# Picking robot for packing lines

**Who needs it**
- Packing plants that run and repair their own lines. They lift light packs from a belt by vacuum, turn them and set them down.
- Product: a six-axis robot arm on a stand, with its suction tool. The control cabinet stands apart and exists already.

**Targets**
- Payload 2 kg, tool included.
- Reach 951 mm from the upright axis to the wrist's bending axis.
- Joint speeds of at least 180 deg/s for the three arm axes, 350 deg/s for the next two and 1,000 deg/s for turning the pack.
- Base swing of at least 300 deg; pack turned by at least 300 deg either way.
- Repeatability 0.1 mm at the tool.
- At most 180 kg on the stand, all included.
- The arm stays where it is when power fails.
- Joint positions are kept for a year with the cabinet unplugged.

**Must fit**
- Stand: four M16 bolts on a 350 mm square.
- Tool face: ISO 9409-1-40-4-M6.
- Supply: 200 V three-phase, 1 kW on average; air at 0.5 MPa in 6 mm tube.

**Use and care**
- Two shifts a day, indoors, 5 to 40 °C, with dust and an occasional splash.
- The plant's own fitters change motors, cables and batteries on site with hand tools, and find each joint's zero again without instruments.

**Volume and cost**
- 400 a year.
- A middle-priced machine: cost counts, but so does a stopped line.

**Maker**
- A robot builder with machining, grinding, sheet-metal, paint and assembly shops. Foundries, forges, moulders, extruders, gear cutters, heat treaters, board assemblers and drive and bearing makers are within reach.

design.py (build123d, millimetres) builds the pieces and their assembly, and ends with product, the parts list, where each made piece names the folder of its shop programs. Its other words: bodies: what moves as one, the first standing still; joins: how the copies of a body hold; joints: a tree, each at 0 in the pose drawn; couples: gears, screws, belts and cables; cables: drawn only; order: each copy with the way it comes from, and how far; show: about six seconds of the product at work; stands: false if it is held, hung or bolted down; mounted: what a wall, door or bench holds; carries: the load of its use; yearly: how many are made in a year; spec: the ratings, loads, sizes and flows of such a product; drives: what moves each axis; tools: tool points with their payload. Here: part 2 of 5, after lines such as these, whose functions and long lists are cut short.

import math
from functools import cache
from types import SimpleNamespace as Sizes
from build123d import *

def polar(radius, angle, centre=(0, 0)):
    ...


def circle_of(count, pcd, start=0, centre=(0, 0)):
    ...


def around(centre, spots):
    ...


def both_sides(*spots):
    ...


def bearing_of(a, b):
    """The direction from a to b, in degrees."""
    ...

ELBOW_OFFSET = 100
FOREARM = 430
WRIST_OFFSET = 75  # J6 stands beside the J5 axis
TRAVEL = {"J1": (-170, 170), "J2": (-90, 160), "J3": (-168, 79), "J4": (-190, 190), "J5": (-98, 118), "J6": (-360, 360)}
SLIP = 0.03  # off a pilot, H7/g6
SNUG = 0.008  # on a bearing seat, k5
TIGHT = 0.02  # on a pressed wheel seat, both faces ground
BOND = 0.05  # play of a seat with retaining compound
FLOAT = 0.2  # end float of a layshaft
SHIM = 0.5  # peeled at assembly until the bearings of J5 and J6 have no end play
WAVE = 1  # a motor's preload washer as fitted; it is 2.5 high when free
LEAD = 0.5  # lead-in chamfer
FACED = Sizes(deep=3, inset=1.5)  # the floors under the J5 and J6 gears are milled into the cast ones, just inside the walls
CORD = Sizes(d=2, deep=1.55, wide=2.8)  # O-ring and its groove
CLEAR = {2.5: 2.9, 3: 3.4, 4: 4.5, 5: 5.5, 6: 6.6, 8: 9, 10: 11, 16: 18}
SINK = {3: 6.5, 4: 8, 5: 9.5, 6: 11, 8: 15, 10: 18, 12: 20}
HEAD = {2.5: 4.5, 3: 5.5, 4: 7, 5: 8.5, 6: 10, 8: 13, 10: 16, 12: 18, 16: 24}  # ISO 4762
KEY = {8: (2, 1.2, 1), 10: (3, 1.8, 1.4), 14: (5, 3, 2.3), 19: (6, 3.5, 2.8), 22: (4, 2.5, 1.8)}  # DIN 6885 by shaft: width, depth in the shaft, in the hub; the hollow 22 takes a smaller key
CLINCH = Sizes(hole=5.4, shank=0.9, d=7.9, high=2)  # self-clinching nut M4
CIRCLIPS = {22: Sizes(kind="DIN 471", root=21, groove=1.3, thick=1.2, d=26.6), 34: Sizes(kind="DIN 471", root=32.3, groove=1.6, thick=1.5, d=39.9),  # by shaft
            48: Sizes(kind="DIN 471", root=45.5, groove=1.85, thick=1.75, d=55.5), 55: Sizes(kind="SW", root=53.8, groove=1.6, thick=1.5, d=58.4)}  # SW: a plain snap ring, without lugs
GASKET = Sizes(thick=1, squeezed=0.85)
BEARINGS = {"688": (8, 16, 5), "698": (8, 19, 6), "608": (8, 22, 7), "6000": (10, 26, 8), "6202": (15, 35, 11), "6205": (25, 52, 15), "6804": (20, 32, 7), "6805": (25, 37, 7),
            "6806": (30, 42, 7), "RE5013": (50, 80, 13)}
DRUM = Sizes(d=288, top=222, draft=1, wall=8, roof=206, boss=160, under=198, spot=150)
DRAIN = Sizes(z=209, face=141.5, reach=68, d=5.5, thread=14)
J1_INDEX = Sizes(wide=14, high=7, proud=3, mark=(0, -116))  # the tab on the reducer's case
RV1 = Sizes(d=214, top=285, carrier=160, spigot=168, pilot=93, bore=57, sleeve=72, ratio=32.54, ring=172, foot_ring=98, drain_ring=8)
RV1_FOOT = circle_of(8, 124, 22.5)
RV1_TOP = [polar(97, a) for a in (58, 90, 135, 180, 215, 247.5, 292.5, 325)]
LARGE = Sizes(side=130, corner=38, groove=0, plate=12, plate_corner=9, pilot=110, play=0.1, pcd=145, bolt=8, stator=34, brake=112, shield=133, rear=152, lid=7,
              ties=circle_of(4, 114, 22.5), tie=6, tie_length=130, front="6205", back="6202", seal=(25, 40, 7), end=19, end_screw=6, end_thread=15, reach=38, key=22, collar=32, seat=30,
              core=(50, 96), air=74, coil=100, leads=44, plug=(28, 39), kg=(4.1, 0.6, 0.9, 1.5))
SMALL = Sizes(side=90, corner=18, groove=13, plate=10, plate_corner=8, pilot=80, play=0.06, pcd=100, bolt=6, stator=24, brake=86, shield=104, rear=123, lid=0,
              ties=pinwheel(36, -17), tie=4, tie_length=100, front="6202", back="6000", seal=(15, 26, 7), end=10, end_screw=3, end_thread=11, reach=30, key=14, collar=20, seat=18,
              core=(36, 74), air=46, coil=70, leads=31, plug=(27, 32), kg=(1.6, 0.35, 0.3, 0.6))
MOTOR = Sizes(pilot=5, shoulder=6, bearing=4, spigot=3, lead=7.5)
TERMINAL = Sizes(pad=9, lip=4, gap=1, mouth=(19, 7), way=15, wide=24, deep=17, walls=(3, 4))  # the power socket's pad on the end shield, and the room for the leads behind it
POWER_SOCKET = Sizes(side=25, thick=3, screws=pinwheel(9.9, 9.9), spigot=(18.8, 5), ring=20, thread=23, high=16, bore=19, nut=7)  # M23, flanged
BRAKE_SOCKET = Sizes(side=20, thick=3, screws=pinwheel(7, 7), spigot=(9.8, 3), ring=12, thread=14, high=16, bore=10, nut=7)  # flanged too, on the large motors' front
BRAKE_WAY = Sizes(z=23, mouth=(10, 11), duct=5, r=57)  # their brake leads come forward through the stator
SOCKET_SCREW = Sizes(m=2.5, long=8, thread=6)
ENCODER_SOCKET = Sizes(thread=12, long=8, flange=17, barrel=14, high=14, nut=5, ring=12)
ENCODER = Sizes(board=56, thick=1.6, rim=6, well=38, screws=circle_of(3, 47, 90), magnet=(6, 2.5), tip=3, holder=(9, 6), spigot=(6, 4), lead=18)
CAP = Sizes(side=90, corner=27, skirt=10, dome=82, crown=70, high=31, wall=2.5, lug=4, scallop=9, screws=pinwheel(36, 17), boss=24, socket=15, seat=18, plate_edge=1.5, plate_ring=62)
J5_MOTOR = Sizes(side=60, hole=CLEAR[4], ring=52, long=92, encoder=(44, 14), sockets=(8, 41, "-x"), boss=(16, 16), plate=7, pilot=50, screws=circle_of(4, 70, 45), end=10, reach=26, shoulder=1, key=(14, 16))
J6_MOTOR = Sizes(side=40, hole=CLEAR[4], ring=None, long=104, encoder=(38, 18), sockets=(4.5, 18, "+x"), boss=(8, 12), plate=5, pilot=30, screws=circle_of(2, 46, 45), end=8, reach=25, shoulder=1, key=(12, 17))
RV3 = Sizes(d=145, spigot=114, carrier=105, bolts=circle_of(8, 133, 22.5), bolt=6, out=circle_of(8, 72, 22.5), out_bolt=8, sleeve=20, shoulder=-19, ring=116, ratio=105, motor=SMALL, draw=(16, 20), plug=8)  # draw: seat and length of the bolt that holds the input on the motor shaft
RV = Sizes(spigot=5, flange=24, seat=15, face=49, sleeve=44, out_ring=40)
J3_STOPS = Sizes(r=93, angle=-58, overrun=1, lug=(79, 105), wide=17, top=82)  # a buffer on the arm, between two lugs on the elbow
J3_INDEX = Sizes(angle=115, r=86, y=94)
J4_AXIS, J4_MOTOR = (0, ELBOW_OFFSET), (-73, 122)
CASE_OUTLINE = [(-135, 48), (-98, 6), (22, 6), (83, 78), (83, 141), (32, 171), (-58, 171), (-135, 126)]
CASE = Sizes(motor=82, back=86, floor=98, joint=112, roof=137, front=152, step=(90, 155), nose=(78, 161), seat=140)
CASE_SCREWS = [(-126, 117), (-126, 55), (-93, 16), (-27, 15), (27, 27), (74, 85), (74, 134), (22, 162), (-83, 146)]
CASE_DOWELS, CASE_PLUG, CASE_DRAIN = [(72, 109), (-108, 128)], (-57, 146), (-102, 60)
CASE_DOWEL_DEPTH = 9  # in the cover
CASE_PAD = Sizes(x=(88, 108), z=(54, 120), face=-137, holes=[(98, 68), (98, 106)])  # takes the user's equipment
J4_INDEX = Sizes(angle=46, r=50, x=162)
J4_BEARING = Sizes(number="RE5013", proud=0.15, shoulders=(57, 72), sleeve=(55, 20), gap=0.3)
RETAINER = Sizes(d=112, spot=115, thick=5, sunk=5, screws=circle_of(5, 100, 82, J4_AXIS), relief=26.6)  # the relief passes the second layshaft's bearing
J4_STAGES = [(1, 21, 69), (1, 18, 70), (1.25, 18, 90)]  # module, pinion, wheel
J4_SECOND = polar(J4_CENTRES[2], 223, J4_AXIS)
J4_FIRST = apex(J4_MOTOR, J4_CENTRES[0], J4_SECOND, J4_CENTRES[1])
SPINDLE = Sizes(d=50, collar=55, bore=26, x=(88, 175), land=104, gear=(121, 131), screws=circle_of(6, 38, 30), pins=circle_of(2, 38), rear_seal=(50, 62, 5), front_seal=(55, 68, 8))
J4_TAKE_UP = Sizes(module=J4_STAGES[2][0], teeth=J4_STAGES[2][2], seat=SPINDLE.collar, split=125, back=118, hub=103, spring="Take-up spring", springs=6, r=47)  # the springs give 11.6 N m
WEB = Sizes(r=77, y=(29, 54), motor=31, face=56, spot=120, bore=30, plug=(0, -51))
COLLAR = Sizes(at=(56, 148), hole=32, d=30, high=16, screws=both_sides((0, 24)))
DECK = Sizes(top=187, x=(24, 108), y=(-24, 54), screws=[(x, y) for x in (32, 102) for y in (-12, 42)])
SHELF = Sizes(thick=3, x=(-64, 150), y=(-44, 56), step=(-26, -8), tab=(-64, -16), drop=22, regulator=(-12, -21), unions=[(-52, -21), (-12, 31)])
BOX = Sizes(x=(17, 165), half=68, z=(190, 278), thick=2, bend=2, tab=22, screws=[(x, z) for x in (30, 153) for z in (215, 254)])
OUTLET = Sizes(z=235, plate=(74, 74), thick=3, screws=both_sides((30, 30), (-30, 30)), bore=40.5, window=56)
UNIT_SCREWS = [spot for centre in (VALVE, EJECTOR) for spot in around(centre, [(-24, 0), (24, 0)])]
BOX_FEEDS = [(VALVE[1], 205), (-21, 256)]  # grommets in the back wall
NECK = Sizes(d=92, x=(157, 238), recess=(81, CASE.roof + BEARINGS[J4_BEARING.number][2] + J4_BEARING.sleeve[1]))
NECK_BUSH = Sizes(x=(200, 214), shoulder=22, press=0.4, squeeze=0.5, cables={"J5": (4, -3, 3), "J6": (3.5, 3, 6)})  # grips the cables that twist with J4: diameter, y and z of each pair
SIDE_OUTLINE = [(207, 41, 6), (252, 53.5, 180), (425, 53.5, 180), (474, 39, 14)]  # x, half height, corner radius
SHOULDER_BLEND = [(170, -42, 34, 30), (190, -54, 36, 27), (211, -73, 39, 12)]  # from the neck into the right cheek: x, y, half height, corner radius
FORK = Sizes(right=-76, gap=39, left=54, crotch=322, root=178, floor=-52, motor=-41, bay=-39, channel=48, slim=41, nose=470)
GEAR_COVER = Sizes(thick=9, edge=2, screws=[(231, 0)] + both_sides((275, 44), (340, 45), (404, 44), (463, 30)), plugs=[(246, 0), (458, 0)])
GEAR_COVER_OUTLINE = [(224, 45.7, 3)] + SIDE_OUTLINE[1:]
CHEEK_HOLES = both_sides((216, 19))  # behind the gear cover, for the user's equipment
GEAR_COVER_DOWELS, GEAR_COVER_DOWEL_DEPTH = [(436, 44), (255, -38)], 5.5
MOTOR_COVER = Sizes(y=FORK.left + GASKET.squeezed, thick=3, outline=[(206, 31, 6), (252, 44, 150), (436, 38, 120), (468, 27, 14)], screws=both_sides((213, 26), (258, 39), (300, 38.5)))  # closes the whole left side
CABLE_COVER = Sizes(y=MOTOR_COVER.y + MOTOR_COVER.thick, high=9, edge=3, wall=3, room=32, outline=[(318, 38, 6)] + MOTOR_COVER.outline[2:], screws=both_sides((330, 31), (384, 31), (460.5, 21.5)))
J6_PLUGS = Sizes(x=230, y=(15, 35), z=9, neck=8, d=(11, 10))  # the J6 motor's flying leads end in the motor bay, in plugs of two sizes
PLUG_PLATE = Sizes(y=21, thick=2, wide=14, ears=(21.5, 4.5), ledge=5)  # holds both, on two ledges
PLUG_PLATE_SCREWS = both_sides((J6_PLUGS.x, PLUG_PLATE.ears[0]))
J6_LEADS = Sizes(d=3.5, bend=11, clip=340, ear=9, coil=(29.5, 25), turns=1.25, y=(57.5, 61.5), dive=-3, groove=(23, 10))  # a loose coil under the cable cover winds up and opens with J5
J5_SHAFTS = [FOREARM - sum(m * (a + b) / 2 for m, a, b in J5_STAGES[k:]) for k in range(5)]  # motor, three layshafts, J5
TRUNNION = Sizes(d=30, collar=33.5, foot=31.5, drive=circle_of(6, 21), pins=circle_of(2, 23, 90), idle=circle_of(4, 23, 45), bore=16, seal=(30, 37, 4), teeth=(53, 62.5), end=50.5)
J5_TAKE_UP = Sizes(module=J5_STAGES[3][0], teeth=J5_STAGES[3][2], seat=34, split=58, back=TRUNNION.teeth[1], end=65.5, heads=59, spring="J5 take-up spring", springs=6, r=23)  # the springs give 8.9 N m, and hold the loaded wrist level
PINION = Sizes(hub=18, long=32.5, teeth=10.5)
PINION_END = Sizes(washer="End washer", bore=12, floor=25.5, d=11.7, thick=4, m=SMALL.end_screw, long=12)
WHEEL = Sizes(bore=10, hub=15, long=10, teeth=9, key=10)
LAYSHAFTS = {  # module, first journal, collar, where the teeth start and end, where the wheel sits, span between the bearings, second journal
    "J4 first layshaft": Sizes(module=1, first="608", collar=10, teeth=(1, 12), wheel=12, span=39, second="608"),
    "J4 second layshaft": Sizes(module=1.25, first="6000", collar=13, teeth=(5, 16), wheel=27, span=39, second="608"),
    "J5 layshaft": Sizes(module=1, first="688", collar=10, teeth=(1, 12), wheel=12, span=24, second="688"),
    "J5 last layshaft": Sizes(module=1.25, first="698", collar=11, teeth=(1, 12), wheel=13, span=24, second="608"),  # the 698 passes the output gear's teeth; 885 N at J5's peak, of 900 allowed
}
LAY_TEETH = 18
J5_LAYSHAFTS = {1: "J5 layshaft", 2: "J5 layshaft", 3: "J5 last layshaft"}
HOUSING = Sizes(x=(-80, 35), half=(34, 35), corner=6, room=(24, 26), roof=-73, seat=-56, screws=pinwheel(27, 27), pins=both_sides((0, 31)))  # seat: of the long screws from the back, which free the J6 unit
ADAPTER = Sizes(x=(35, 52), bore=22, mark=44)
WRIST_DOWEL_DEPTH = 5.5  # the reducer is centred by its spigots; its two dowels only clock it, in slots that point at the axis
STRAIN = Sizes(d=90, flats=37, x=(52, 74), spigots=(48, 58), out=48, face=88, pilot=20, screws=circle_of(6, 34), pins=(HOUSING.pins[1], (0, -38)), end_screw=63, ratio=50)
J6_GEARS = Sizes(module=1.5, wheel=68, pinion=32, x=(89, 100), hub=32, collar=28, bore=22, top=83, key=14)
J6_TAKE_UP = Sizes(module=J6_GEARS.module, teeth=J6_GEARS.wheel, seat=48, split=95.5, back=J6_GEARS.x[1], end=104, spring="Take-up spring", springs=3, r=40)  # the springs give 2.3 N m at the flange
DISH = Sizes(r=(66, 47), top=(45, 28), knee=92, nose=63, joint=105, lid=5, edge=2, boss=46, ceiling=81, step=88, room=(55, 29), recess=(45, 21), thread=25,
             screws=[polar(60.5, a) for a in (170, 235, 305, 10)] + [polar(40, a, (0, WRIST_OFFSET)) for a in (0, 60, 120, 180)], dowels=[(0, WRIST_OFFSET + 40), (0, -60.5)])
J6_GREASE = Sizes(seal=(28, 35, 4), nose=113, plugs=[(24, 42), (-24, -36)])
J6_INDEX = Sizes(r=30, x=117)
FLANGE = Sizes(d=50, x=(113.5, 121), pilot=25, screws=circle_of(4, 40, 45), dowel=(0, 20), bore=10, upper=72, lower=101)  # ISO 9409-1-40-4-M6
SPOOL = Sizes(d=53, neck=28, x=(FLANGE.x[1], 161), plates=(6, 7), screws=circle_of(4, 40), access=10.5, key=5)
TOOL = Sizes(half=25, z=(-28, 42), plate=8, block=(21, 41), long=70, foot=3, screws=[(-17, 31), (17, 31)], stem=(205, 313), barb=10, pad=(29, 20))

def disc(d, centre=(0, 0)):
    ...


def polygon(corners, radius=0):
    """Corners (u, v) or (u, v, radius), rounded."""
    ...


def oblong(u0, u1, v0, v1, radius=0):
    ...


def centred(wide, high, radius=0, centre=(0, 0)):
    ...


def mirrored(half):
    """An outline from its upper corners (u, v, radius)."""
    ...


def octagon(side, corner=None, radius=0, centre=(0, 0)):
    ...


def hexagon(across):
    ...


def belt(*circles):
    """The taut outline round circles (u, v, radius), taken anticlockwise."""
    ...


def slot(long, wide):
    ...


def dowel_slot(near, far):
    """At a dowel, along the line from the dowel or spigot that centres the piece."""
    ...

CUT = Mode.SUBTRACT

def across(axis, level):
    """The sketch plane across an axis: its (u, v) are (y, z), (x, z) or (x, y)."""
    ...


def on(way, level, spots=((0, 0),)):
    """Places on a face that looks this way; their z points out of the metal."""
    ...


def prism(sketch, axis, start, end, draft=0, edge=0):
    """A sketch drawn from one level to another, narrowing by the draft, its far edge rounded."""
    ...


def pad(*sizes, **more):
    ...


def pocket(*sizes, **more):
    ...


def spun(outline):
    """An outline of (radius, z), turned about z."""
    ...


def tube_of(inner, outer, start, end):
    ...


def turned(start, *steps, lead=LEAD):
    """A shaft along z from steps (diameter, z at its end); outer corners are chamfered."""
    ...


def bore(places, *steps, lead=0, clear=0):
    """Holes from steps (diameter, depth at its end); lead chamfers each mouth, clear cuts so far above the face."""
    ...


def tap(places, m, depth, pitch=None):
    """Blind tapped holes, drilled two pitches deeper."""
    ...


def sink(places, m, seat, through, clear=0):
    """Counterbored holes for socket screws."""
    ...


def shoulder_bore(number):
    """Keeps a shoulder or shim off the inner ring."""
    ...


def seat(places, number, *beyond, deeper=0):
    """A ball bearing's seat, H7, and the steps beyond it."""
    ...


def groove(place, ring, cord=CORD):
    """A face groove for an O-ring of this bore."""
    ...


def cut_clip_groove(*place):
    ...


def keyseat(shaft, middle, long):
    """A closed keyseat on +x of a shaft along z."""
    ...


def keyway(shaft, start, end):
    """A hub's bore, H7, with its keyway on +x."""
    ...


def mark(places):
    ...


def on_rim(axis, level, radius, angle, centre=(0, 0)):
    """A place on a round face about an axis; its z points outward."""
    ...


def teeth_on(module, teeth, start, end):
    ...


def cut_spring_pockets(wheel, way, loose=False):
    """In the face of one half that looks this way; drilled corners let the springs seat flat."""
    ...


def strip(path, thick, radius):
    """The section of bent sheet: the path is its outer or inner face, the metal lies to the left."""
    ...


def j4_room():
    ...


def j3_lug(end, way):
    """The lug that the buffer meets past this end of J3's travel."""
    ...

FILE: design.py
@cache
def elbow_casting():
    with BuildPart() as casting:
        pad(polygon(CASE_OUTLINE, 14), "x", CASE.joint, CASE.back, draft=1.5, edge=3)
        pad(octagon(SMALL.side + 2, 4, 3, J4_MOTOR), "x", CASE.motor, CASE.motor + 11)
        add(Solid.make_loft([across("x", CASE.motor + 11) * octagon(SMALL.side + 2, 4, 3, J4_MOTOR).outer_wire(), across("x", CASE.joint - 2) * octagon(SMALL.side - 26, 4, 3, around(J4_MOTOR, [(4, -6)])[0]).outer_wire()], ruled=True))
        pad(disc(80, J4_AXIS), "x", CASE.back + 1, CASE.motor)
        pad(belt((0, 0, WEB.r), (CASE.back - 4, 44, 12), (CASE.back - 4, DECK.top - 17, 12), (DECK.x[0] + 14, DECK.top - 17, 12)), "y", WEB.y[1], WEB.y[0], draft=1, edge=3)
        pad(disc(RV3.d + 5), "y", WEB.y[1] - 1, WEB.face)
        for end, way in zip(TRAVEL["J3"], (-1, 1)):
            pad(j3_lug(end, way), "y", WEB.y[1] - 4, J3_STOPS.top, draft=1, edge=1.5)
        pad(oblong(*CASE_PAD.x, *CASE_PAD.z, 2), "y", CASE_PAD.face + 5, CASE_PAD.face, draft=3)
        pad(polygon([(DECK.x[0], DECK.top), (DECK.x[0], DECK.top - 15, 4), (CASE.back - 12, DECK.top - 15, 8), (CASE.back + 2, DECK.top - 28), (DECK.x[1], DECK.top - 28), (DECK.x[1], DECK.top)]), "y", DECK.y[0], DECK.y[1] - 1)
        pocket(j4_room(), "x", CASE.joint + 1, CASE.floor, draft=2, edge=2)
    return casting.part


@cache
def make_elbow_housing():
    rear_seal = SPINDLE.rear_seal
    with BuildPart() as housing:
        add(elbow_casting())
        bore(on("+x", CASE.floor, [J4_AXIS]), (rear_seal[1], rear_seal[2] + 1), (SPINDLE.d + 4, 30), lead=LEAD)
        seat(on("+x", CASE.floor, [J4_FIRST, J4_SECOND]), "608")
        tap(on("+x", CASE.joint, CASE_SCREWS), 5, 13)
        bore(on("+x", CASE.joint, CASE_DOWELS), (4, 8))
        bore(on("-x", CASE.motor, [J4_MOTOR]), (SMALL.pilot, MOTOR.pilot + 0.5), (26, 30), lead=LEAD)
        tap(on("-x", CASE.motor, circle_of(4, SMALL.pcd, 45, J4_MOTOR)), SMALL.bolt, 11.6)
        bore(on("+y", WEB.y[1], [COLLAR.at]), (COLLAR.hole, WEB.y[1] - WEB.y[0]), lead=1)
        tap(on("+y", WEB.y[1], around(COLLAR.at, COLLAR.screws)), 5, 10)
        pocket(disc(WEB.spot), "y", WEB.motor, WEB.y[0] - 1)
        bore(on("-y", WEB.motor), (SMALL.pilot, MOTOR.pilot + 0.5), (WEB.bore, WEB.face), lead=LEAD)
        tap(on("-y", WEB.motor, circle_of(4, SMALL.pcd, 45)), SMALL.bolt, 11.6)
        bore(on("+y", WEB.face), (RV3.spigot, RV.spigot + 0.5), lead=LEAD)
        tap(on("+y", WEB.face, RV3.bolts), RV3.bolt, 12)
        bore(on("-y", WEB.motor, [WEB.plug]), (6, WEB.face - WEB.motor - RV.spigot))  # J3 grease inlet
        bore(on("-x", CASE.back, [CASE_DRAIN]), (SINK[6], 2), (6, CASE.floor - CASE.back + 1))  # J4 grease outlet
        tap(on("+z", DECK.top, DECK.screws), 5, 10.5)
        tap(on("+z", DECK.top, UNIT_SCREWS), 4, 8.5)
        tap(on("-y", CASE_PAD.face, CASE_PAD.holes), 5, 8)
        mark(on("+y", J3_STOPS.top, [polar(J3_INDEX.r, J3_INDEX.angle)]))
    return housing.part


@cache
def j4_cover_casting():
    with BuildPart() as casting:
        pad(polygon(CASE_OUTLINE, 14), "x", CASE.joint, CASE.front, draft=1, edge=2.5)
        for d, end in (CASE.step, CASE.nose):
            pad(disc(d, J4_AXIS), "x", CASE.front - 1, end, draft=2)
        pocket(j4_room(), "x", CASE.joint - 1, CASE.roof, draft=1, edge=2)
    return casting.part


@cache
def make_j4_cover():
    _, outer, wide = BEARINGS[J4_BEARING.number]
    deep = wide - J4_BEARING.proud
    with BuildPart() as cover:
        add(j4_cover_casting())
        pocket(disc(RETAINER.spot, J4_AXIS), "x", CASE.roof, CASE.roof + J4_BEARING.proud)
        bore(on("-x", CASE.roof + J4_BEARING.proud, [J4_AXIS]), (outer, deep), (J4_BEARING.shoulders[1], deep + 1), (SPINDLE.d + 11, 30), lead=LEAD)
        seat(on("-x", CASE.roof, [J4_FIRST]), "608", deeper=FLOAT)
        seat(on("-x", CASE.roof, [J4_SECOND]), "6000", deeper=FLOAT)
        bore(on("-x", CASE.joint, CASE_DOWELS[:1]), (4, CASE_DOWEL_DEPTH))
        pocket(dowel_slot(*CASE_DOWELS), "x", CASE.joint, CASE.joint + CASE_DOWEL_DEPTH)
        bore(on("+x", CASE.nose[1], [J4_AXIS]), (SPINDLE.front_seal[1], SPINDLE.front_seal[2]), lead=LEAD)
        sink(on("+x", CASE.front, CASE_SCREWS), 5, CASE.front - CASE.seat - 6, CASE.front - CASE.joint)
        sink(on("+x", CASE.front, RETAINER.screws), 5, RETAINER.sunk, CASE.front - CASE.roof)
        bore(on("+x", CASE.front, [CASE_PLUG]), (SINK[6], 5), (6, CASE.front - CASE.roof + 2))  # grease inlet
        mark(on("+x", CASE.front, [polar(J4_INDEX.r, J4_INDEX.angle, J4_AXIS)]))
    return cover.part


def make_bearing_retainer():
    with BuildPart() as ring:
        pad(disc(RETAINER.d), "z", 0, RETAINER.thick)
        bore(on("+z", RETAINER.thick), (J4_BEARING.shoulders[1], RETAINER.thick))
        bore(on("+z", RETAINER.thick, around((0, -ELBOW_OFFSET), RETAINER.screws)), (5, RETAINER.thick))
        bore(on("+z", RETAINER.thick, around((0, -ELBOW_OFFSET), [J4_SECOND])), (RETAINER.relief, RETAINER.thick))
    return ring.part


def make_j4_spindle():
    """Along z, which is the forearm's x."""
    (start, end), wheel = SPINDLE.x, J4_TAKE_UP
    with BuildPart() as spindle:
        add(turned(start, (SPINDLE.d + SNUG, SPINDLE.land), (wheel.seat - SLIP, wheel.split + 1), (J4_BEARING.shoulders[0], CASE.roof), (SPINDLE.d + SNUG, end)))
        teeth_on(wheel.module, wheel.teeth, wheel.split, SPINDLE.gear[1])
        cut_spring_pockets(wheel, "-z")
        cut_clip_groove(wheel.seat, wheel.back, -1)
        bore(on("+z", end), (SPINDLE.bore, end - start), lead=1)
        bore(on("-z", start), (SPINDLE.bore, 2), lead=1)
        bore(on("+z", end, SPINDLE.screws), (CLEAR[5], end - start))
        bore(on("+z", end, SPINDLE.pins), (5, 6.5))
    return spindle.part


def make_j4_take_up():
    """The loose half of the spindle's gear."""
    wheel, start = J4_TAKE_UP, SPINDLE.gear[0]
    with BuildPart() as gear:
        add(turned(wheel.back, (wheel.hub, start + 1)))
        teeth_on(wheel.module, wheel.teeth, start, wheel.split)
        bore(on("+z", wheel.split), (wheel.seat, wheel.split - wheel.back), lead=LEAD)
        cut_spring_pockets(wheel, "+z", loose=True)
    return gear.part


def make_motor_pinion():
    """From the motor shaft's shoulder at z = 0; J4 and J5 share it."""
    module, teeth, _ = J4_STAGES[0]
    with BuildPart() as pinion:
        add(turned(0, (PINION.hub, PINION.long - PINION.teeth + 1)))
        teeth_on(module, teeth, PINION.long - PINION.teeth, PINION.long)
        keyway(SMALL.end, 0, PINION.long)
        bore(on("+z", PINION.long), (PINION_END.bore, PINION.long - PINION_END.floor))
    return pinion.part


def make_layshaft(name):
    """From the shoulder of its first bearing at z = 0."""
    s = LAYSHAFTS[name]
    (first, _, first_wide), (second, _, second_wide) = BEARINGS[s.first], BEARINGS[s.second]
    with BuildPart() as shaft:
        add(turned(-first_wide, (first + SNUG, 0), (s.collar + 0.4, s.wheel), (WHEEL.bore + TIGHT, s.span), (second + SNUG, s.span + second_wide), lead=0.3))
        teeth_on(s.module, LAY_TEETH, *s.teeth)
        keyseat(WHEEL.bore, s.wheel + WHEEL.long / 2 + 0.5, WHEEL.key)
    return shaft.part


def make_wheel(teeth):
    with BuildPart() as wheel:
        pad(disc(WHEEL.hub), "z", 0, WHEEL.long - WHEEL.teeth)
        teeth_on(1, teeth, WHEEL.long - WHEEL.teeth, WHEEL.long)
        keyway(WHEEL.bore, 0, WHEEL.long)
        bore(on("-z", 0), (WHEEL.bore, 1), lead=0.3)
    return wheel.part


# ================================================================ valve box
def shelf_outline():
    """The flat top, up to the start of the tab's bend."""
    (back, front), (right, left), (step_x, step_y), t = SHELF.x, SHELF.y, SHELF.step, SHELF.thick
    return polygon([(back, right + 2 * t), (SHELF.tab[1], right + 2 * t), (SHELF.tab[1], right + 3 * t), (SHELF.tab[1] + t, right + 3 * t), (SHELF.tab[1] + t, right + 2 * t),
                    (front, right + 2 * t, 6), (front, left, 6), (step_x, left, 6), (step_x, step_y, 4), (back, step_y, 6)])


def make_air_shelf():
    low, t = DECK.top, SHELF.thick
    with BuildPart() as shelf:
        pad(shelf_outline(), "z", low, low + t)
        pad(strip([(SHELF.y[0] + 2 * t + 1, low + t), (SHELF.y[0], low + t), (SHELF.y[0], low + t - 2.5 * t)], t, t), "x", *SHELF.tab)
        drop = low + t - SHELF.drop
        pad(polygon([(SHELF.tab[0], low - t), (SHELF.tab[0], drop, 9), (SHELF.tab[1], drop, 9), (SHELF.tab[1], low - t)]), "y", SHELF.y[0], SHELF.y[0] + t)
        bore(on("+z", low + t, DECK.screws), (CLEAR[5], t))
        bore(on("+z", low + t, UNIT_SCREWS), (CLEAR[4], t))
        bore(on("+z", low + t, [SHELF.regulator] + SHELF.unions), (12, t))
    return shelf.part


def make_box_tray():
    """Floor, front and back, with four tabs for the lid's screws."""
    (back, front), (low, high), t = BOX.x, BOX.z, BOX.thick
    inner, top = BOX.half - t, high - 2 * t - 0.5
    with BuildPart() as tray:
        pad(strip([(back, top), (back, low), (front, low), (front, top)], t, BOX.bend), "y", -inner + 2 * t, inner - 2 * t)
        for side in (1, -1):
            for wall, way in ((back, 1), (front, -1)):
                path = [(wall + way * BOX.tab, side * inner), (wall, side * inner), (wall, side * (inner - 3 * t))]
                pad(strip(path[:: side * way], t, BOX.bend), "z", low + 3 * t, top)
            bore(on("+y" if side > 0 else "-y", side * inner, BOX.screws), (CLINCH.hole, t))
        bore(on("+z", low + t, DECK.screws), (CLEAR[5], t))
        bore(on("+z", low + t, UNIT_SCREWS), (CLEAR[4], t))
        bore(on("+x", front, [(0, OUTLET.z)]), (OUTLET.window, t))
        bore(on("+x", front, around((0, OUTLET.z), OUTLET.screws)), (CLINCH.hole, t))
        bore(on("-x", back, BOX_FEEDS), (12, t))
    return tray.part


def make_box_lid():
    (low, high), t = BOX.z, BOX.thick
    with BuildPart() as lid:
        pad(strip([(BOX.half, low), (BOX.half, high), (-BOX.half, high), (-BOX.half, low)], t, BOX.bend), "x", *BOX.x)
        bore(on("+y", BOX.half, BOX.screws), (CLEAR[4], 2 * BOX.half))
    return lid.part


def make_conduit_plate():
    with BuildPart() as plate:
        pad(centred(*OUTLET.plate, 3), "z", 0, OUTLET.thick)
        bore(on("+z", OUTLET.thick), (OUTLET.bore, OUTLET.thick))
        bore(on("+z", OUTLET.thick, OUTLET.screws), (CLEAR[4], OUTLET.thick))
    return plate.part


# ================================================================ forearm
def j5_room(less=0):
    circles = [(GEAR_COVER.plugs[0][0], 8), (J5_SHAFTS[1], 28), (J5_SHAFTS[3], 36), (FOREARM, 36.5), (J5_SHAFTS[3], 36), (J5_SHAFTS[1], 28)]
    return belt(*((x, 0, r - less) for x, r in circles))


def motor_bay():
    return mirrored([(216, 22, 8), (243, 34, 12), (FORK.crotch - 9, 34, 6)])


def motor_seat():
    return centred(J5_MOTOR.side + 4, J5_MOTOR.side + 4, 10.5, (J5_SHAFTS[0], 0))


def cable_channel():
    return belt((FORK.crotch - 22, 0, 29), (FOREARM, 0, 25))


@cache
def forearm_casting():
    first, high = SIDE_OUTLINE[0], SIDE_OUTLINE[1][1]
    with BuildPart() as middle:
        pad(mirrored([(FORK.root, 33, 8), (252, high - 1.5, 150), (FORK.crotch, high - 1.5, 14)]), "y", FORK.right + 16, FORK.left, draft=1, edge=5)
        pocket(polygon([(FORK.root - 1, FORK.left - 20), (MOTOR_COVER.outline[0][0] - 3, FORK.left), (MOTOR_COVER.outline[0][0] - 3, FORK.left + 1), (FORK.root - 1, FORK.left + 1)]), "z", -60, 60)
        pocket(polygon([(FORK.root - 1, -NECK.d / 2 + 8), (first[0] + 4, FORK.right + 14), (FORK.root - 1, FORK.right + 14)]), "z", -60, 60)
    with BuildPart() as casting:
        add(middle.part)
        pad(mirrored(SIDE_OUTLINE), "y", FORK.right, -FORK.gap, draft=1, edge=5)
        pad(mirrored([(FORK.crotch - 16, FORK.slim + 3, 5), (436, FORK.slim - 1, 120), (FORK.nose, 28.5, 14)]), "y", FORK.left, FORK.gap, draft=1, edge=4)
        add(Solid.make_loft([across("x", x) * oblong(right, 30, -half, half, r).outer_wire() for x, right, half, r in SHOULDER_BLEND]))
        add(turned(NECK.x[0], (NECK.d, NECK.x[1]), lead=1).moved(Location(Plane.YZ)))
        pocket(j5_room(), "y", FORK.right - 1, FORK.floor - FACED.deep, draft=1, edge=2)
        pocket(motor_bay(), "y", FORK.left + 1, FORK.bay, draft=1, edge=3)
        for x, z in PLUG_PLATE_SCREWS:  # ledges for the plug plate
            pad(Pos(x, z + math.copysign(PLUG_PLATE.ledge, z)) * slot(4 * PLUG_PLATE.ledge, 2 * PLUG_PLATE.ledge), "y", PLUG_PLATE.y, FORK.bay - 1)
        pocket(cable_channel(), "y", FORK.left + 1, FORK.channel, draft=3)
    return casting.part


def forearm_marks():
    """For J4 on the neck, and for J5 on the left cheek's nose."""
    return on_rim("x", J4_INDEX.x, NECK.d / 2, J4_INDEX.angle) + on("+x", FORK.nose, [((FORK.gap + FORK.left) / 2, 0)])


@cache
def make_forearm():
    axis, motor, neck, floor = [(FOREARM, 0)], (J5_SHAFTS[0], 0), NECK.x[0], SPINDLE.x[1] + J4_BEARING.gap
    with BuildPart() as forearm:
        add(forearm_casting())
        bore(on("-x", neck), (NECK.recess[0], NECK.recess[1] - neck), (SPINDLE.d + SNUG + SLIP, floor - neck), (SPINDLE.bore, NECK_BUSH.x[1] - neck), (NECK_BUSH.shoulder, 66), lead=LEAD)
        tap(on("-x", floor, SPINDLE.screws), 5, 16)
        bore(on("-x", floor, SPINDLE.pins), (5, 6.5))
        pocket(j5_room(FACED.inset), "y", FORK.right, FORK.floor)
        seat(on("-y", FORK.floor, axis), "6806", (TRUNNION.seal[1], 8 + TRUNNION.seal[2]), (TRUNNION.d + 3, 14))
        for k, name in J5_LAYSHAFTS.items():
            seat(on("-y", FORK.floor, [(J5_SHAFTS[k], 0)]), LAYSHAFTS[name].first)
        tap(on("-y", FORK.right, GEAR_COVER.screws), 4, 10)
        tap(on("-y", FORK.right, CHEEK_HOLES), 5, 8)
        bore(on("-y", FORK.right, GEAR_COVER_DOWELS), (4, GEAR_COVER_DOWEL_DEPTH))
        seat(on("+y", FORK.channel, axis), "6806", (TRUNNION.d + 7, 10), deeper=SHIM)
        pocket(motor_seat(), "y", FORK.motor, FORK.bay + 4)
        bore(on("+y", FORK.motor, [motor]), (J5_MOTOR.pilot, 4.5), (26, 12), lead=LEAD)
        tap(on("+y", FORK.motor, around(motor, J5_MOTOR.screws)), 4, 7.5)
        tap(on("+y", FORK.left, MOTOR_COVER.screws + CABLE_COVER.screws), 3, 8)
        tap(on("+y", FORK.channel, [(J6_LEADS.clip, J6_LEADS.ear)]), 3, 5.5)
        tap(on("+y", PLUG_PLATE.y, PLUG_PLATE_SCREWS), 4, 10)
        mark(forearm_marks())
    return forearm.part


def make_j5_cover():
    outer = FORK.right - GEAR_COVER.thick
    with BuildPart() as cover:
        pad(mirrored(GEAR_COVER_OUTLINE), "y", FORK.right, outer, edge=GEAR_COVER.edge)
        for k, name in J5_LAYSHAFTS.items():
            seat(on("+y", FORK.right, [(J5_SHAFTS[k], 0)]), LAYSHAFTS[name].second, deeper=FLOAT)
        bore(on("+y", FORK.right, GEAR_COVER_DOWELS[:1]), (4, GEAR_COVER_DOWEL_DEPTH))
        pocket(dowel_slot(*GEAR_COVER_DOWELS), "y", FORK.right, FORK.right - GEAR_COVER_DOWEL_DEPTH)
        sink(on("-y", outer, GEAR_COVER.screws), 4, 4, GEAR_COVER.thick)
        bore(on("-y", outer, GEAR_COVER.plugs), (SINK[6], 2), (6, GEAR_COVER.thick))  # grease inlet and outlet
    return cover.part


def make_plug_plate():
    (ear, tip), half, t = PLUG_PLATE.ears, PLUG_PLATE.wide / 2, PLUG_PLATE.thick
    with BuildPart() as plate:
        pad(belt((0, ear, tip), (0, J6_PLUGS.z, half), (0, -J6_PLUGS.z, half), (0, -ear, tip), (0, -J6_PLUGS.z, half), (0, J6_PLUGS.z, half)), "z", 0, t)
        bore(on("+z", t, both_sides((0, J6_PLUGS.z))), (J6_PLUGS.neck + 0.3, t))
        bore(on("+z", t, both_sides((0, ear))), (CLEAR[4], t))
    return plate.part


def cable_cover_room():
    return belt((J6_LEADS.clip + 5, 0, 14), (FOREARM, 0, CABLE_COVER.room))


def make_cover_gasket():
    with BuildPart() as gasket:
        pad(mirrored(MOTOR_COVER.outline), "z", 0, GASKET.thick)
        pocket(motor_bay(), "z", 0, GASKET.thick)
        pocket(cable_cover_room(), "z", 0, GASKET.thick)
        bore(on("+z", GASKET.thick, MOTOR_COVER.screws + CABLE_COVER.screws), (CLEAR[3], GASKET.thick))
    return gasket.part


def make_motor_cover():
    with BuildPart() as cover:
        pad(mirrored(MOTOR_COVER.outline), "z", 0, MOTOR_COVER.thick)
        pocket(cable_cover_room(), "z", 0, MOTOR_COVER.thick)
        bore(on("+z", MOTOR_COVER.thick, MOTOR_COVER.screws + CABLE_COVER.screws), (CLEAR[3], MOTOR_COVER.thick))
    return cover.part


def make_cable_cover():
    """A hood on the motor cover, bedded in sealant."""
    outer = CABLE_COVER.y + CABLE_COVER.high
    with BuildPart() as cover:
        pad(mirrored(CABLE_COVER.outline), "y", CABLE_COVER.y, outer, edge=CABLE_COVER.edge)
        pocket(cable_cover_room(), "y", CABLE_COVER.y, outer - CABLE_COVER.wall)
        sink(on("+y", outer, CABLE_COVER.screws), 3, 6, CABLE_COVER.high)
    return cover.part


def make_j5_gear():
    """The driven trunnion; z is the distance from the wrist's middle."""
    wheel, start = J5_TAKE_UP, TRUNNION.teeth[0]
    with BuildPart() as gear:
        add(turned(TRUNNION.foot, (TRUNNION.d + SNUG, -FORK.floor), (TRUNNION.collar, start + 1), (wheel.seat - SLIP, wheel.end), lead=0.3))
        teeth_on(wheel.module, wheel.teeth, start, wheel.split)
        cut_spring_pockets(wheel, "+z")
        cut_clip_groove(wheel.seat, wheel.back, 1)
        sink(on("+z", wheel.end, TRUNNION.drive), 4, wheel.end - wheel.heads, wheel.end)
        bore(on("-z", TRUNNION.foot, TRUNNION.pins), (4, 5.5))
    return gear.part


def make_take_up(wheel):
    """The loose half of the J5 gear or the J6 wheel."""
    with BuildPart() as gear:
        teeth_on(wheel.module, wheel.teeth, wheel.split, wheel.back)
        bore(on("-z", wheel.split), (wheel.seat, wheel.back - wheel.split), lead=0.3)
        cut_spring_pockets(wheel, "-z", loose=True)
    return gear.part


def make_hollow_trunnion():
    with BuildPart() as trunnion:
        add(turned(TRUNNION.foot, (TRUNNION.d + SNUG, FORK.channel), (TRUNNION.collar, TRUNNION.end), lead=0.3))
        bore(on("+z", TRUNNION.end), (TRUNNION.bore, TRUNNION.end), lead=LEAD)
        bore(on("+z", TRUNNION.end, TRUNNION.idle), (CLEAR[3], TRUNNION.end))
    return trunnion.part


# ================================================================ wrist
def housing_room():
    return centred(2 * HOUSING.room[0], 2 * HOUSING.room[1], 8)


@cache
def wrist_casting():
    with BuildPart() as casting:
        pad(centred(2 * HOUSING.half[0] + 1, 2 * HOUSING.half[1] + 1, HOUSING.corner), "x", HOUSING.x[1], HOUSING.x[0], draft=0.6, edge=3)
        pocket(housing_room(), "x", HOUSING.x[1], HOUSING.roof, draft=0.6, edge=3)
        pocket(disc(J6_LEADS.groove[1], (J6_LEADS.groove[0], 0)), "x", HOUSING.x[1], 0)  # the motor's leads slide in along this groove
    return casting.part

@cache
def make_wrist_housing():
    wall = HOUSING.half[0] - HOUSING.room[0] + 1
    with BuildPart() as housing:
        add(wrist_casting())
        for way, side, screws, m in (("-y", -1, TRUNNION.drive, 4), ("+y", 1, TRUNNION.idle, 3)):
            bore(on(way, side * (HOUSING.half[0] - 0.5)), (TRUNNION.d + SNUG + SLIP, HOUSING.half[0] - 0.5 - TRUNNION.foot), clear=2)
            bore(on(way, side * HOUSING.half[0], screws), (m, wall))
        bore(on("+y", HOUSING.half[0]), (TRUNNION.bore, wall))
        bore(on("-y", -TRUNNION.foot, TRUNNION.pins), (4, 5.5))
        sink(on("-x", HOUSING.x[0], HOUSING.screws), 4, HOUSING.seat - HOUSING.x[0], HOUSING.x[1] - HOUSING.x[0])
        bore(on("+x", HOUSING.x[1], HOUSING.pins[:1]), (4, WRIST_DOWEL_DEPTH))
        pocket(dowel_slot(*HOUSING.pins), "x", HOUSING.x[1], HOUSING.x[1] - WRIST_DOWEL_DEPTH)
    return housing.part


def adapter_outline():
    return centred(2 * HOUSING.half[0] + 1, 2 * HOUSING.half[1] + 1, HOUSING.corner)


def adapter_mark():
    return on("+y", HOUSING.half[0] + 0.5, [(ADAPTER.mark, 0)])


def make_motor_adapter():
    top, bottom = ADAPTER.x
    with BuildPart() as adapter:
        pad(adapter_outline(), "x", top, bottom)
        bore(on("-x", top), (J6_MOTOR.pilot, 3), (ADAPTER.bore, bottom - top), lead=LEAD)
        tap(on("-x", top, [(u, -v) for u, v in J6_MOTOR.screws]), 4, 8.5)
        bore(on("+x", bottom), (STRAIN.spigots[0], 3.5), lead=LEAD)
        bore(on("+x", bottom, HOUSING.screws), (4, bottom - top))  # tapped through: the gear case's screws enter from the front, the housing's from the back
        bore(on("+x", bottom, HOUSING.pins), (4, bottom - top))
        pocket(dowel_slot((0, 0), STRAIN.pins[0]), "x", bottom, bottom - WRIST_DOWEL_DEPTH)
        mark(adapter_mark())
    return adapter.part


def pear(radii, less=0):
    """The gear case's outline round the reducer and the flange."""
    return belt((0, 0, radii[0] - less), (0, WRIST_OFFSET, radii[1] - less))


@cache
def j6_case_casting():
    with BuildPart() as casting:
        pad(pear(DISH.r), "x", DISH.joint, DISH.knee, draft=1.5)
        pad(pear(DISH.r, 0.4), "x", DISH.knee, STRAIN.x[1], draft=47)
        add(spun([(0, DISH.nose), (DISH.top[1], DISH.nose), (DISH.r[1] - 1, DISH.knee - 1), (DISH.r[1] - 1, DISH.knee + 1), (0, DISH.knee + 1)]).moved(Location(Plane.YZ) * Pos(0, WRIST_OFFSET)))
        pocket(pear(DISH.room), "x", DISH.joint, DISH.step + FACED.deep, draft=2)
        pocket(pear(DISH.recess), "x", DISH.step + FACED.deep, DISH.ceiling + FACED.deep, draft=5)
    return casting.part


@cache
def make_j6_case():
    out = [(0, WRIST_OFFSET)]
    with BuildPart() as case:
        add(j6_case_casting())
        pocket(pear(DISH.room, FACED.inset), "x", DISH.joint, DISH.step)
        pocket(pear(DISH.recess, FACED.inset), "x", DISH.step, DISH.ceiling)
        pocket(disc(STRAIN.d + 2), "x", STRAIN.x[1], DISH.nose - 1)
        bore(on("-x", STRAIN.x[1]), (STRAIN.spigots[1], 8), lead=LEAD)
        bore(on("-x", STRAIN.x[1], HOUSING.screws), (CLEAR[4], 8))
        pocket(dowel_slot((0, 0), STRAIN.pins[1]), "x", STRAIN.x[1], STRAIN.x[1] + WRIST_DOWEL_DEPTH)
        seat(on("+x", DISH.ceiling, out), "6804", (DISH.thread + 2, DISH.ceiling - FLANGE.upper + 1.5), deeper=DISH.ceiling - FLANGE.upper - 7 + SHIM)
        bore(on("-x", DISH.nose, out), (DISH.thread, 9))
        tap(on("+x", DISH.joint, DISH.screws), 3, 7)
        bore(on("+x", DISH.joint, DISH.dowels), (4, 6))
    return case.part


def make_j6_lid():
    out, outer = [(0, WRIST_OFFSET)], DISH.joint + DISH.lid
    with BuildPart() as lid:
        pad(pear(DISH.r), "x", DISH.joint, outer, edge=DISH.edge)
        pad(disc(DISH.boss, out[0]), "x", DISH.joint, FLANGE.lower)
        pad(disc(DISH.boss, out[0]), "x", outer, J6_GREASE.nose)
        seat(on("-x", FLANGE.lower, out), "6805", (33, 10))
        bore(on("+x", J6_GREASE.nose, out), J6_GREASE.seal[1:], lead=LEAD)
        bore(on("+x", outer, J6_GREASE.plugs), (6, DISH.lid))  # grease inlet and outlet
        mark(on("+x", outer, around(out[0], [(J6_INDEX.r, 0)])))
        sink(on("+x", outer, DISH.screws), 3, 3, DISH.lid)
        bore(on("+x", outer, DISH.dowels[:1]), (4, DISH.lid))
        pocket(dowel_slot(*DISH.dowels), "x", DISH.joint, outer)
    return lid.part


def make_j6_wheel():
    """Along z, which is the wrist's x."""
    wheel, start = J6_TAKE_UP, J6_GEARS.x[0]
    with BuildPart() as gear:
        add(turned(STRAIN.face - 3, (STRAIN.pilot - SLIP, STRAIN.face), (STRAIN.out, start + 1), (wheel.seat - SLIP, wheel.end), lead=0.3))
        teeth_on(wheel.module, wheel.teeth, start, wheel.split)
        cut_spring_pockets(wheel, "+z")
        cut_clip_groove(wheel.seat, wheel.back, 1)
        sink(on("+z", wheel.end, STRAIN.screws), 4, wheel.end - wheel.back, wheel.end)
    return gear.part


def make_j6_pinion():
    with BuildPart() as pinion:
        add(turned(J6_GEARS.top, (J6_GEARS.hub, J6_GEARS.x[0] + 1), (J6_GEARS.collar, FLANGE.lower), lead=0.3))
        teeth_on(J6_GEARS.module, J6_GEARS.pinion, *J6_GEARS.x)
        keyway(J6_GEARS.bore, J6_GEARS.top, FLANGE.lower)
    return pinion.part


def flange_mark():
    return on_rim("z", J6_INDEX.x, FLANGE.d / 2, 0)


def make_tool_flange():
    """The hollow J6 spindle, with an ISO 9409-1-40-4-M6 face."""
    back, face = FLANGE.x
    with BuildPart() as flange:
        add(turned(FLANGE.upper - 0.5, (20 + SNUG, FLANGE.upper + 7), (J6_GEARS.bore + TIGHT, FLANGE.lower), (25 + SNUG, FLANGE.lower + 7), (J6_GREASE.seal[0], back), (FLANGE.d - SLIP, face), lead=0.3))
        bore(on("+z", face), (FLANGE.pilot, 4), (FLANGE.bore + 0.5, face), lead=LEAD)
        bore(on("-z", FLANGE.upper - 0.5), (FLANGE.bore + 0.5, 2), lead=1)  # the vacuum tube twists here
        cut_clip_groove(J6_GEARS.bore, J6_GEARS.top, -1)  # behind the pinion: the tool hangs on this circlip
        bore(on("+z", face, FLANGE.screws + [FLANGE.dowel]), (6, face - back))
        keyseat(J6_GEARS.bore, (J6_GEARS.top + FLANGE.lower) / 2, J6_GEARS.key)
        mark(flange_mark())
    return flange.part


# ================================================================ suction tool
def make_tool_spool():
    (top, bottom), (upper, lower) = SPOOL.x, SPOOL.plates
    with BuildPart() as spool:
        add(turned(top - 3, (FLANGE.pilot - SLIP, top), (SPOOL.d, top + upper), (SPOOL.neck, bottom - lower), (SPOOL.d, bottom)))
        bore(on("+z", bottom), (FLANGE.bore + 0.5, bottom))
        bore(on("-z", top, FLANGE.screws), (CLEAR[6], upper))
        bore(on("-z", top, SPOOL.screws), (SPOOL.key, upper))  # for the driver
        bore(on("-z", top, [FLANGE.dowel]), (6, upper))  # only this one takes the dowel
        bore(on("+z", bottom, SPOOL.screws), (CLEAR[5], lower))
        bore(on("+z", bottom, FLANGE.screws), (SPOOL.access, lower))
    return spool.part


def tool_plate_outline():
    return oblong(-TOOL.half, TOOL.half, *TOOL.z, 2)


def make_tool_plate():
    with BuildPart() as plate:
        pad(tool_plate_outline(), "z", 0, TOOL.plate)
        bore(on("+z", TOOL.plate), (FLANGE.bore + 0.5, TOOL.plate), lead=1)
        bore(on("+z", TOOL.plate, SPOOL.screws), (5, TOOL.plate))
        bore(on("+z", TOOL.plate, TOOL.screws), (CLEAR[5], TOOL.plate))
        bore(on("+z", TOOL.plate, FLANGE.screws), (SPOOL.access, TOOL.plate))  # the flange's screws pass here, on their driver
    return plate.part


def make_tool_block():
    with BuildPart() as block:
        pad(oblong(-TOOL.half, TOOL.half, *TOOL.block), "z", 0, TOOL.long)
        tap(on("-z", 0, TOOL.screws), 5, 10)
        tap(on("+z", TOOL.long, TOOL.screws), 4, 9)
    return block.part


def make_tool_foot():
    with BuildPart() as foot:
        pad(polygon([(-9, -9, 6), (9, -9, 6), (TOOL.half, TOOL.block[0]), (TOOL.half, TOOL.block[1], 2), (-TOOL.half, TOOL.block[1], 2), (-TOOL.half, TOOL.block[0])]), "z", 0, TOOL.foot)
        bore(on("+z", TOOL.foot), (8, TOOL.foot))
        bore(on("+z", TOOL.foot, TOOL.screws), (CLEAR[4], TOOL.foot))
    return foot.part


# ================================================================ servo motors: z runs back from the mounting face, the plugs stand on -y
def motor_section(m):
    section = octagon(m.side, m.corner, 2)
    return section.cut(*(disc(m.groove, spot) for spot in circle_of(4, m.pcd, 45))).face() if m.groove else section


def lead_way(m):
    return [(0, -m.leads)]


def make_motor_flange(m):
    _, outer, wide = BEARINGS[m.front]
    with BuildPart() as flange:
        pad(octagon(m.side, m.plate_corner, 2), "z", 0, m.plate)
        pad(motor_section(m), "z", m.plate, m.stator)
        add(turned(-MOTOR.pilot, (m.pilot - m.play, 1)))
        bore(on("+z", m.stator), (m.coil, m.stator - MOTOR.bearing - wide), (outer, m.stator - MOTOR.bearing), (m.seal[1] - 3, m.stator), lead=LEAD)
        bore(on("-z", -MOTOR.pilot), (m.seal[1], m.seal[2]), lead=LEAD)
        groove(on("-z", 0)[0], m.pilot + 2)
        bore(on("+z", m.plate, circle_of(4, m.pcd, 45)), (CLEAR[m.bolt], m.plate))
        tap(on("+z", m.stator, m.ties), m.tie, 11)
        if m is LARGE:
            bore(on("+z", m.stator, [(0, -BRAKE_WAY.r)]), (BRAKE_WAY.duct, m.stator - BRAKE_WAY.z))
            bore(on("-y", -m.side / 2, [(0, BRAKE_WAY.z)]), BRAKE_WAY.mouth)
            tap(on("-y", -m.side / 2, around((0, BRAKE_WAY.z), BRAKE_SOCKET.screws)), SOCKET_SCREW.m, SOCKET_SCREW.thread)
    return flange.part


def tie_seat(m):
    return m.stator - 9.5 + m.tie_length


def shield_outline(m):
    """The motor's octagon, with two of its corners run on to the socket's pad."""
    a, b, out = m.side / 2, m.side / 2 - m.corner, TERMINAL.pad
    return polygon([(a, -b), (a, b), (b, a), (-b, a), (-a, b), (-a, -b), (out - b, -a - out), (b - out, -a - out)], 2)


def behind_pad(m):
    """All that lies behind the pad's lips, which stand out over the brake and the cap."""
    return oblong(-m.side, m.side, -m.side / 2 - TERMINAL.gap, m.side)


def terminal_room(m):
    return oblong(-TERMINAL.wide / 2, TERMINAL.wide / 2, TERMINAL.walls[1] - m.side / 2, -m.air / 2 - TERMINAL.walls[0], 4.5)


def make_end_shield(m):
    """The power socket is wired at arm's length, then pushed straight onto its pad; the spare lead folds into the room behind."""
    _, outer, wide = BEARINGS[m.back]
    top, long, face, socket = m.rear + ENCODER.rim, m.rear - m.shield, -m.side / 2 - TERMINAL.pad, (0, (m.shield + m.rear) / 2)
    with BuildPart() as shield:
        pad(shield_outline(m), "z", m.shield - TERMINAL.lip, m.rear + TERMINAL.lip)
        for level, way in ((m.shield, -1), (m.rear, 1)):
            pocket(behind_pad(m), "z", level, level + way * TERMINAL.lip)
        if m.groove:
            bore(on("+z", m.rear, circle_of(4, m.pcd, 45)), (m.groove, long))
        pad(disc(ENCODER.board), "z", m.rear, top)
        bore(on("-z", m.shield), (m.air, 2), (outer, 2 + wide + WAVE), (shoulder_bore(m.back), long + ENCODER.rim), lead=LEAD)
        bore(on("+z", top), (ENCODER.well, ENCODER.rim))
        tap(on("+z", top, ENCODER.screws), 3, 6)
        pocket(terminal_room(m), "z", m.shield, m.shield + TERMINAL.deep)
        bore(on("-y", face, [socket]), TERMINAL.mouth, (TERMINAL.way, TERMINAL.pad + TERMINAL.walls[1] + 2))
        tap(on("-y", face, around(socket, POWER_SOCKET.screws)), SOCKET_SCREW.m, SOCKET_SCREW.thread)
        if m.lid:
            bore(on("+z", m.rear, m.ties), (CLEAR[m.tie], long))
        else:
            sink(on("+z", m.rear, m.ties), m.tie, m.rear - tie_seat(m), long)
            tap(on("+z", m.rear, CAP.screws), 4, 7.5)
    return shield.part


def make_cap_plate():
    top = LARGE.rear + LARGE.lid
    with BuildPart() as plate:
        pad(motor_section(LARGE), "z", LARGE.rear, top, edge=CAP.plate_edge)
        bore(on("+z", top), (ENCODER.board + 1, LARGE.lid))
        sink(on("+z", top, LARGE.ties), LARGE.tie, top - tie_seat(LARGE), LARGE.lid)
        bore(on("+z", top, CAP.screws), (4, LARGE.lid))
        groove(on("-z", LARGE.rear)[0], CAP.plate_ring)
    return plate.part


def make_cap_gasket():
    """Seals the encoder's room, and covers the small motors' tie screws."""
    with BuildPart() as gasket:
        pad(octagon(CAP.side, CAP.corner, 4), "z", 0, GASKET.thick)
        bore(on("+z", GASKET.thick), (ENCODER.board + 1, GASKET.thick))
        bore(on("+z", GASKET.thick, CAP.screws), (CLEAR[4], GASKET.thick))
    return gasket.part


def brake_seat(m):
    return max(m.end, BEARINGS[m.back][0] + 4)


def motor_keys(m):
    """The pinion's and the brake's: shaft, middle, length."""
    return [(m.end, 3 + m.key / 2 - m.reach, m.key), (brake_seat(m), (m.core[1] + m.shield) / 2 + 2, m.key)]


def shaft_end(m):
    return m.rear + ENCODER.tip - ENCODER.holder[1]


def make_motor_shaft(m):
    (front, _, front_wide), (back, _, back_wide) = BEARINGS[m.front], BEARINGS[m.back]
    with BuildPart() as shaft:
        add(turned(-m.reach, (m.end - SLIP / 2, -MOTOR.shoulder), (front + SNUG, MOTOR.bearing + front_wide), (m.collar, m.core[0]), (m.seat - BOND, m.core[1] + 2),
                   (brake_seat(m) - SLIP / 2, m.shield + 2), (back + SNUG, m.shield + 2 + back_wide), (back - 1, shaft_end(m))))
        bore(on("+z", shaft_end(m)), (ENCODER.spigot[0], ENCODER.spigot[1] + 0.5))
        tap(on("-z", -m.reach), m.end_screw, m.end_thread)
        for sizes in motor_keys(m):
            keyseat(*sizes)
    return shaft.part


def make_magnet_holder():
    """Brass keeps the magnet clear of the steel shaft, which would short its field."""
    with BuildPart() as holder:
        add(turned(-ENCODER.spigot[1], (ENCODER.spigot[0] - BOND, 0), ENCODER.holder, lead=0.3))
        bore(on("+z", ENCODER.holder[1]), (ENCODER.magnet[0] + BOND, ENCODER.magnet[1]))
    return holder.part


def make_encoder_board():
    with BuildPart() as board:
        pad(disc(ENCODER.board), "z", 0, ENCODER.thick)
        bore(on("+z", ENCODER.thick, ENCODER.screws), (3.2, ENCODER.thick))
    return board.part


def cap_body(wall):
    """The cap's outside, or with a wall its inside."""
    shrink = wall * 2 * (1 - math.tan(math.pi / 8)) / 2
    with BuildPart() as body:
        pad(octagon(CAP.side - 2 * wall, CAP.corner - shrink, 4), "z", 0, CAP.skirt - wall, draft=2)
        slope = math.degrees(math.atan((CAP.dome - CAP.crown) / 2 / (CAP.high - CAP.skirt)))
        pad(octagon(CAP.dome - 2 * wall + 2, None, 10), "z", CAP.skirt - 3.5, CAP.high - wall, draft=slope, edge=3 - wall / 2)
        pad(oblong(-CAP.boss / 2 + wall, CAP.boss / 2 - wall, -CAP.side / 2 - 0.5 + 1.7 * wall, -CAP.crown / 2 + 4, 2), "z", 0, CAP.socket + 11.5 - wall, draft=1)
        for spot in CAP.screws:
            out = polar(20, bearing_of((0, 0), spot), spot)
            pocket(belt((*spot, CAP.scallop / 2 + wall + 1), (*out, CAP.scallop / 2 + wall + 3)), "z", CAP.high + 1, -1 if wall else CAP.lug, draft=2)
    return body.part


@cache
def cap_moulding():
    with BuildPart() as cap:
        add(cap_body(0))
        add(cap_body(CAP.wall), mode=CUT)
        bore(on("+z", CAP.lug, CAP.screws), (CLEAR[4], CAP.lug))
    return cap.part


def make_encoder_cap():
    with BuildPart() as cap:
        add(cap_moulding())
        bore(on("-y", -CAP.side / 2, [(0, CAP.socket)]), (CAP.seat, 0), (ENCODER_SOCKET.thread, 6), clear=1)  # M12 x 1
    return cap.part


# ================================================================ bought parts, to their catalogue sizes
def make_screw(m, long):
    """ISO 4762."""
    with BuildPart() as screw:
        add(spun([(0, -long), (m / 2 - 0.1 * m, -long), (m / 2, 0.1 * m - long), (m / 2, 0), (HEAD[m] / 2, 0), (HEAD[m] / 2, 0.9 * m), (HEAD[m] / 2 - 0.1 * m, m), (0, m)]))
        pocket(hexagon(round(0.8 * m, 1)), "z", m, 0.45 * m)
    return screw.part


def make_button_screw(m, long):
    """ISO 7380."""
    with BuildPart() as screw:
        rim = 0.95 * m if m < 6 else 5.25
        add(spun([(0, -long), (m / 2 - 0.1 * m, -long), (m / 2, 0.1 * m - long), (m / 2, 0), (rim, 0), (rim, 0.1 * m), (0.8 * rim, 0.35 * m), (0.42 * m, 0.55 * m), (0, 0.55 * m)]))
        pocket(hexagon(0.62 * m), "z", 0.55 * m, 0.2 * m)
    return screw.part


def make_dowel(d, long):
    return turned(0, (d, long), lead=0.4)


def make_key(shaft, long):
    return prism(slot(long, KEY[shaft][0]), "x", 0, KEY[shaft][0])


def make_nut(d, across_flats, high):
    with BuildPart() as nut:
        pad(hexagon(across_flats), "z", 0, high)
        bore(on("+z", high), (d, high))
    return nut.part


def make_clinch_nut():
    with BuildPart() as nut:
        add(turned(-CLINCH.shank, (CLINCH.hole, 0), (CLINCH.d, CLINCH.high), lead=0.1))
        bore(on("+z", CLINCH.high), (4, CLINCH.high + CLINCH.shank))
    return nut.part


def make_circlip(shaft):
    size = CIRCLIPS[shaft]
    with BuildPart() as clip:
        add(tube_of(size.root, size.d, -size.thick, 0))
        if size.kind == "DIN 471":
            pad(centred(3.5, 12, 1.2, (-size.d / 2 + 0.4, 0)), "z", -size.thick, 0)
            bore(on("+z", 0, both_sides((-size.d / 2 + 0.5, 3.4))), (2, size.thick))
        pocket(oblong(-size.d, 0, -1.2, 1.2), "z", -size.thick, 0)
    return clip.part


def make_spring(sizes, fitted):
    wire, mean, _ = sizes
    return tube_of(mean - wire, mean + wire, 0, fitted)


def make_backing_ring(number, thick):
    """A shim or wave washer behind a bearing's outer ring."""
    return tube_of(shoulder_bore(number), BEARINGS[number][1] - 0.3, 0, thick)


def make_inner_ring(number):
    d, outer, wide = BEARINGS[number]
    rim = d / 2 + 0.16 * (outer - d)
    return spun([(d / 2 + 0.3, 0), (rim, 0), (rim, wide), (d / 2 + 0.3, wide), (d / 2, wide - 0.3), (d / 2, 0.3)])


def make_outer_ring(number):
    d, outer, wide = BEARINGS[number]
    rim = d / 2 + 0.16 * (outer - d) + 0.05
    return spun([(rim, 0), (outer / 2 - 0.3, 0), (outer / 2, 0.3), (outer / 2, wide - 0.3), (outer / 2 - 0.3, wide), (rim, wide)])


def make_lip_seal(d, outer, wide):
    """DIN 3760 A; its back is on z = 0."""
    lip, wall = d / 2 - 0.1, (outer - d) / 8
    return spun([(lip + wall, 0), (outer / 2, 0), (outer / 2, wide), (outer / 2 - wall, wide), (outer / 2 - wall, 0.3 * wide), (lip + 1.8 * wall, 0.3 * wide), (lip + 1.8 * wall, 0.85 * wide), (lip, 0.85 * wide), (lip, 0.6 * wide)])


def make_o_ring(d, cord=CORD):
    return Solid.make_torus(d / 2 + cord.d / 2, cord.d / 2)


def make_j1_carrier():
    with BuildPart() as carrier:
        add(turned(DRUM.top - 4, (RV1.pilot - SLIP, DRUM.top), (RV1.carrier, DRUM.top + 22), (RV1.carrier + 14, DRUM.top + 36), (RV1.carrier, RV1.top - 6)))
        bore(on("+z", RV1.top - 6), (RV1.sleeve + 0.1, 28), (RV1.bore, RV1.top))
        add(tube_of(RV1.sleeve, RV1.sleeve + 8.1, RV1.top - 26.05, RV1.top - 15.95), mode=CUT)  # the input's bearing
        bore(on("-z", DRUM.top, RV1_FOOT), (10, 20))
        bore(on("-z", DRUM.top, [(DRAIN.reach, 0)]), (DRAIN.d, RV1.top))
        groove(on("-z", DRUM.top)[0], RV1.foot_ring)
        groove(on("-z", DRUM.top, [(DRAIN.reach, 0)])[0], RV1.drain_ring)
    return carrier.part


def make_j1_case():
    with BuildPart() as case:
        add(turned(DRUM.top + 2, (RV1.d, RV1.top), (RV1.spigot - SLIP, RV1.top + 5), lead=1))
        bore(on("+z", RV1.top + 5), (RV1.carrier + 0.1, RV1.top))
        add(tube_of(RV1.carrier, RV1.carrier + 14.1, DRUM.top + 21.95, DRUM.top + 36.05), mode=CUT)  # main bearing
        add(tube_of(RV1.d - 1, RV1.d + 1, RV1.top - 11, RV1.top - 10), mode=CUT)
        pad(oblong(-J1_INDEX.wide / 2, J1_INDEX.wide / 2, -RV1.d / 2 - J1_INDEX.proud, 2 - RV1.d / 2), "z", DRUM.top + 3, DRUM.top + 3 + J1_INDEX.high)
        bore(on("+z", RV1.top, RV1_TOP), (8, 20))
        groove(on("+z", RV1.top)[0], RV1.ring)
    return case.part
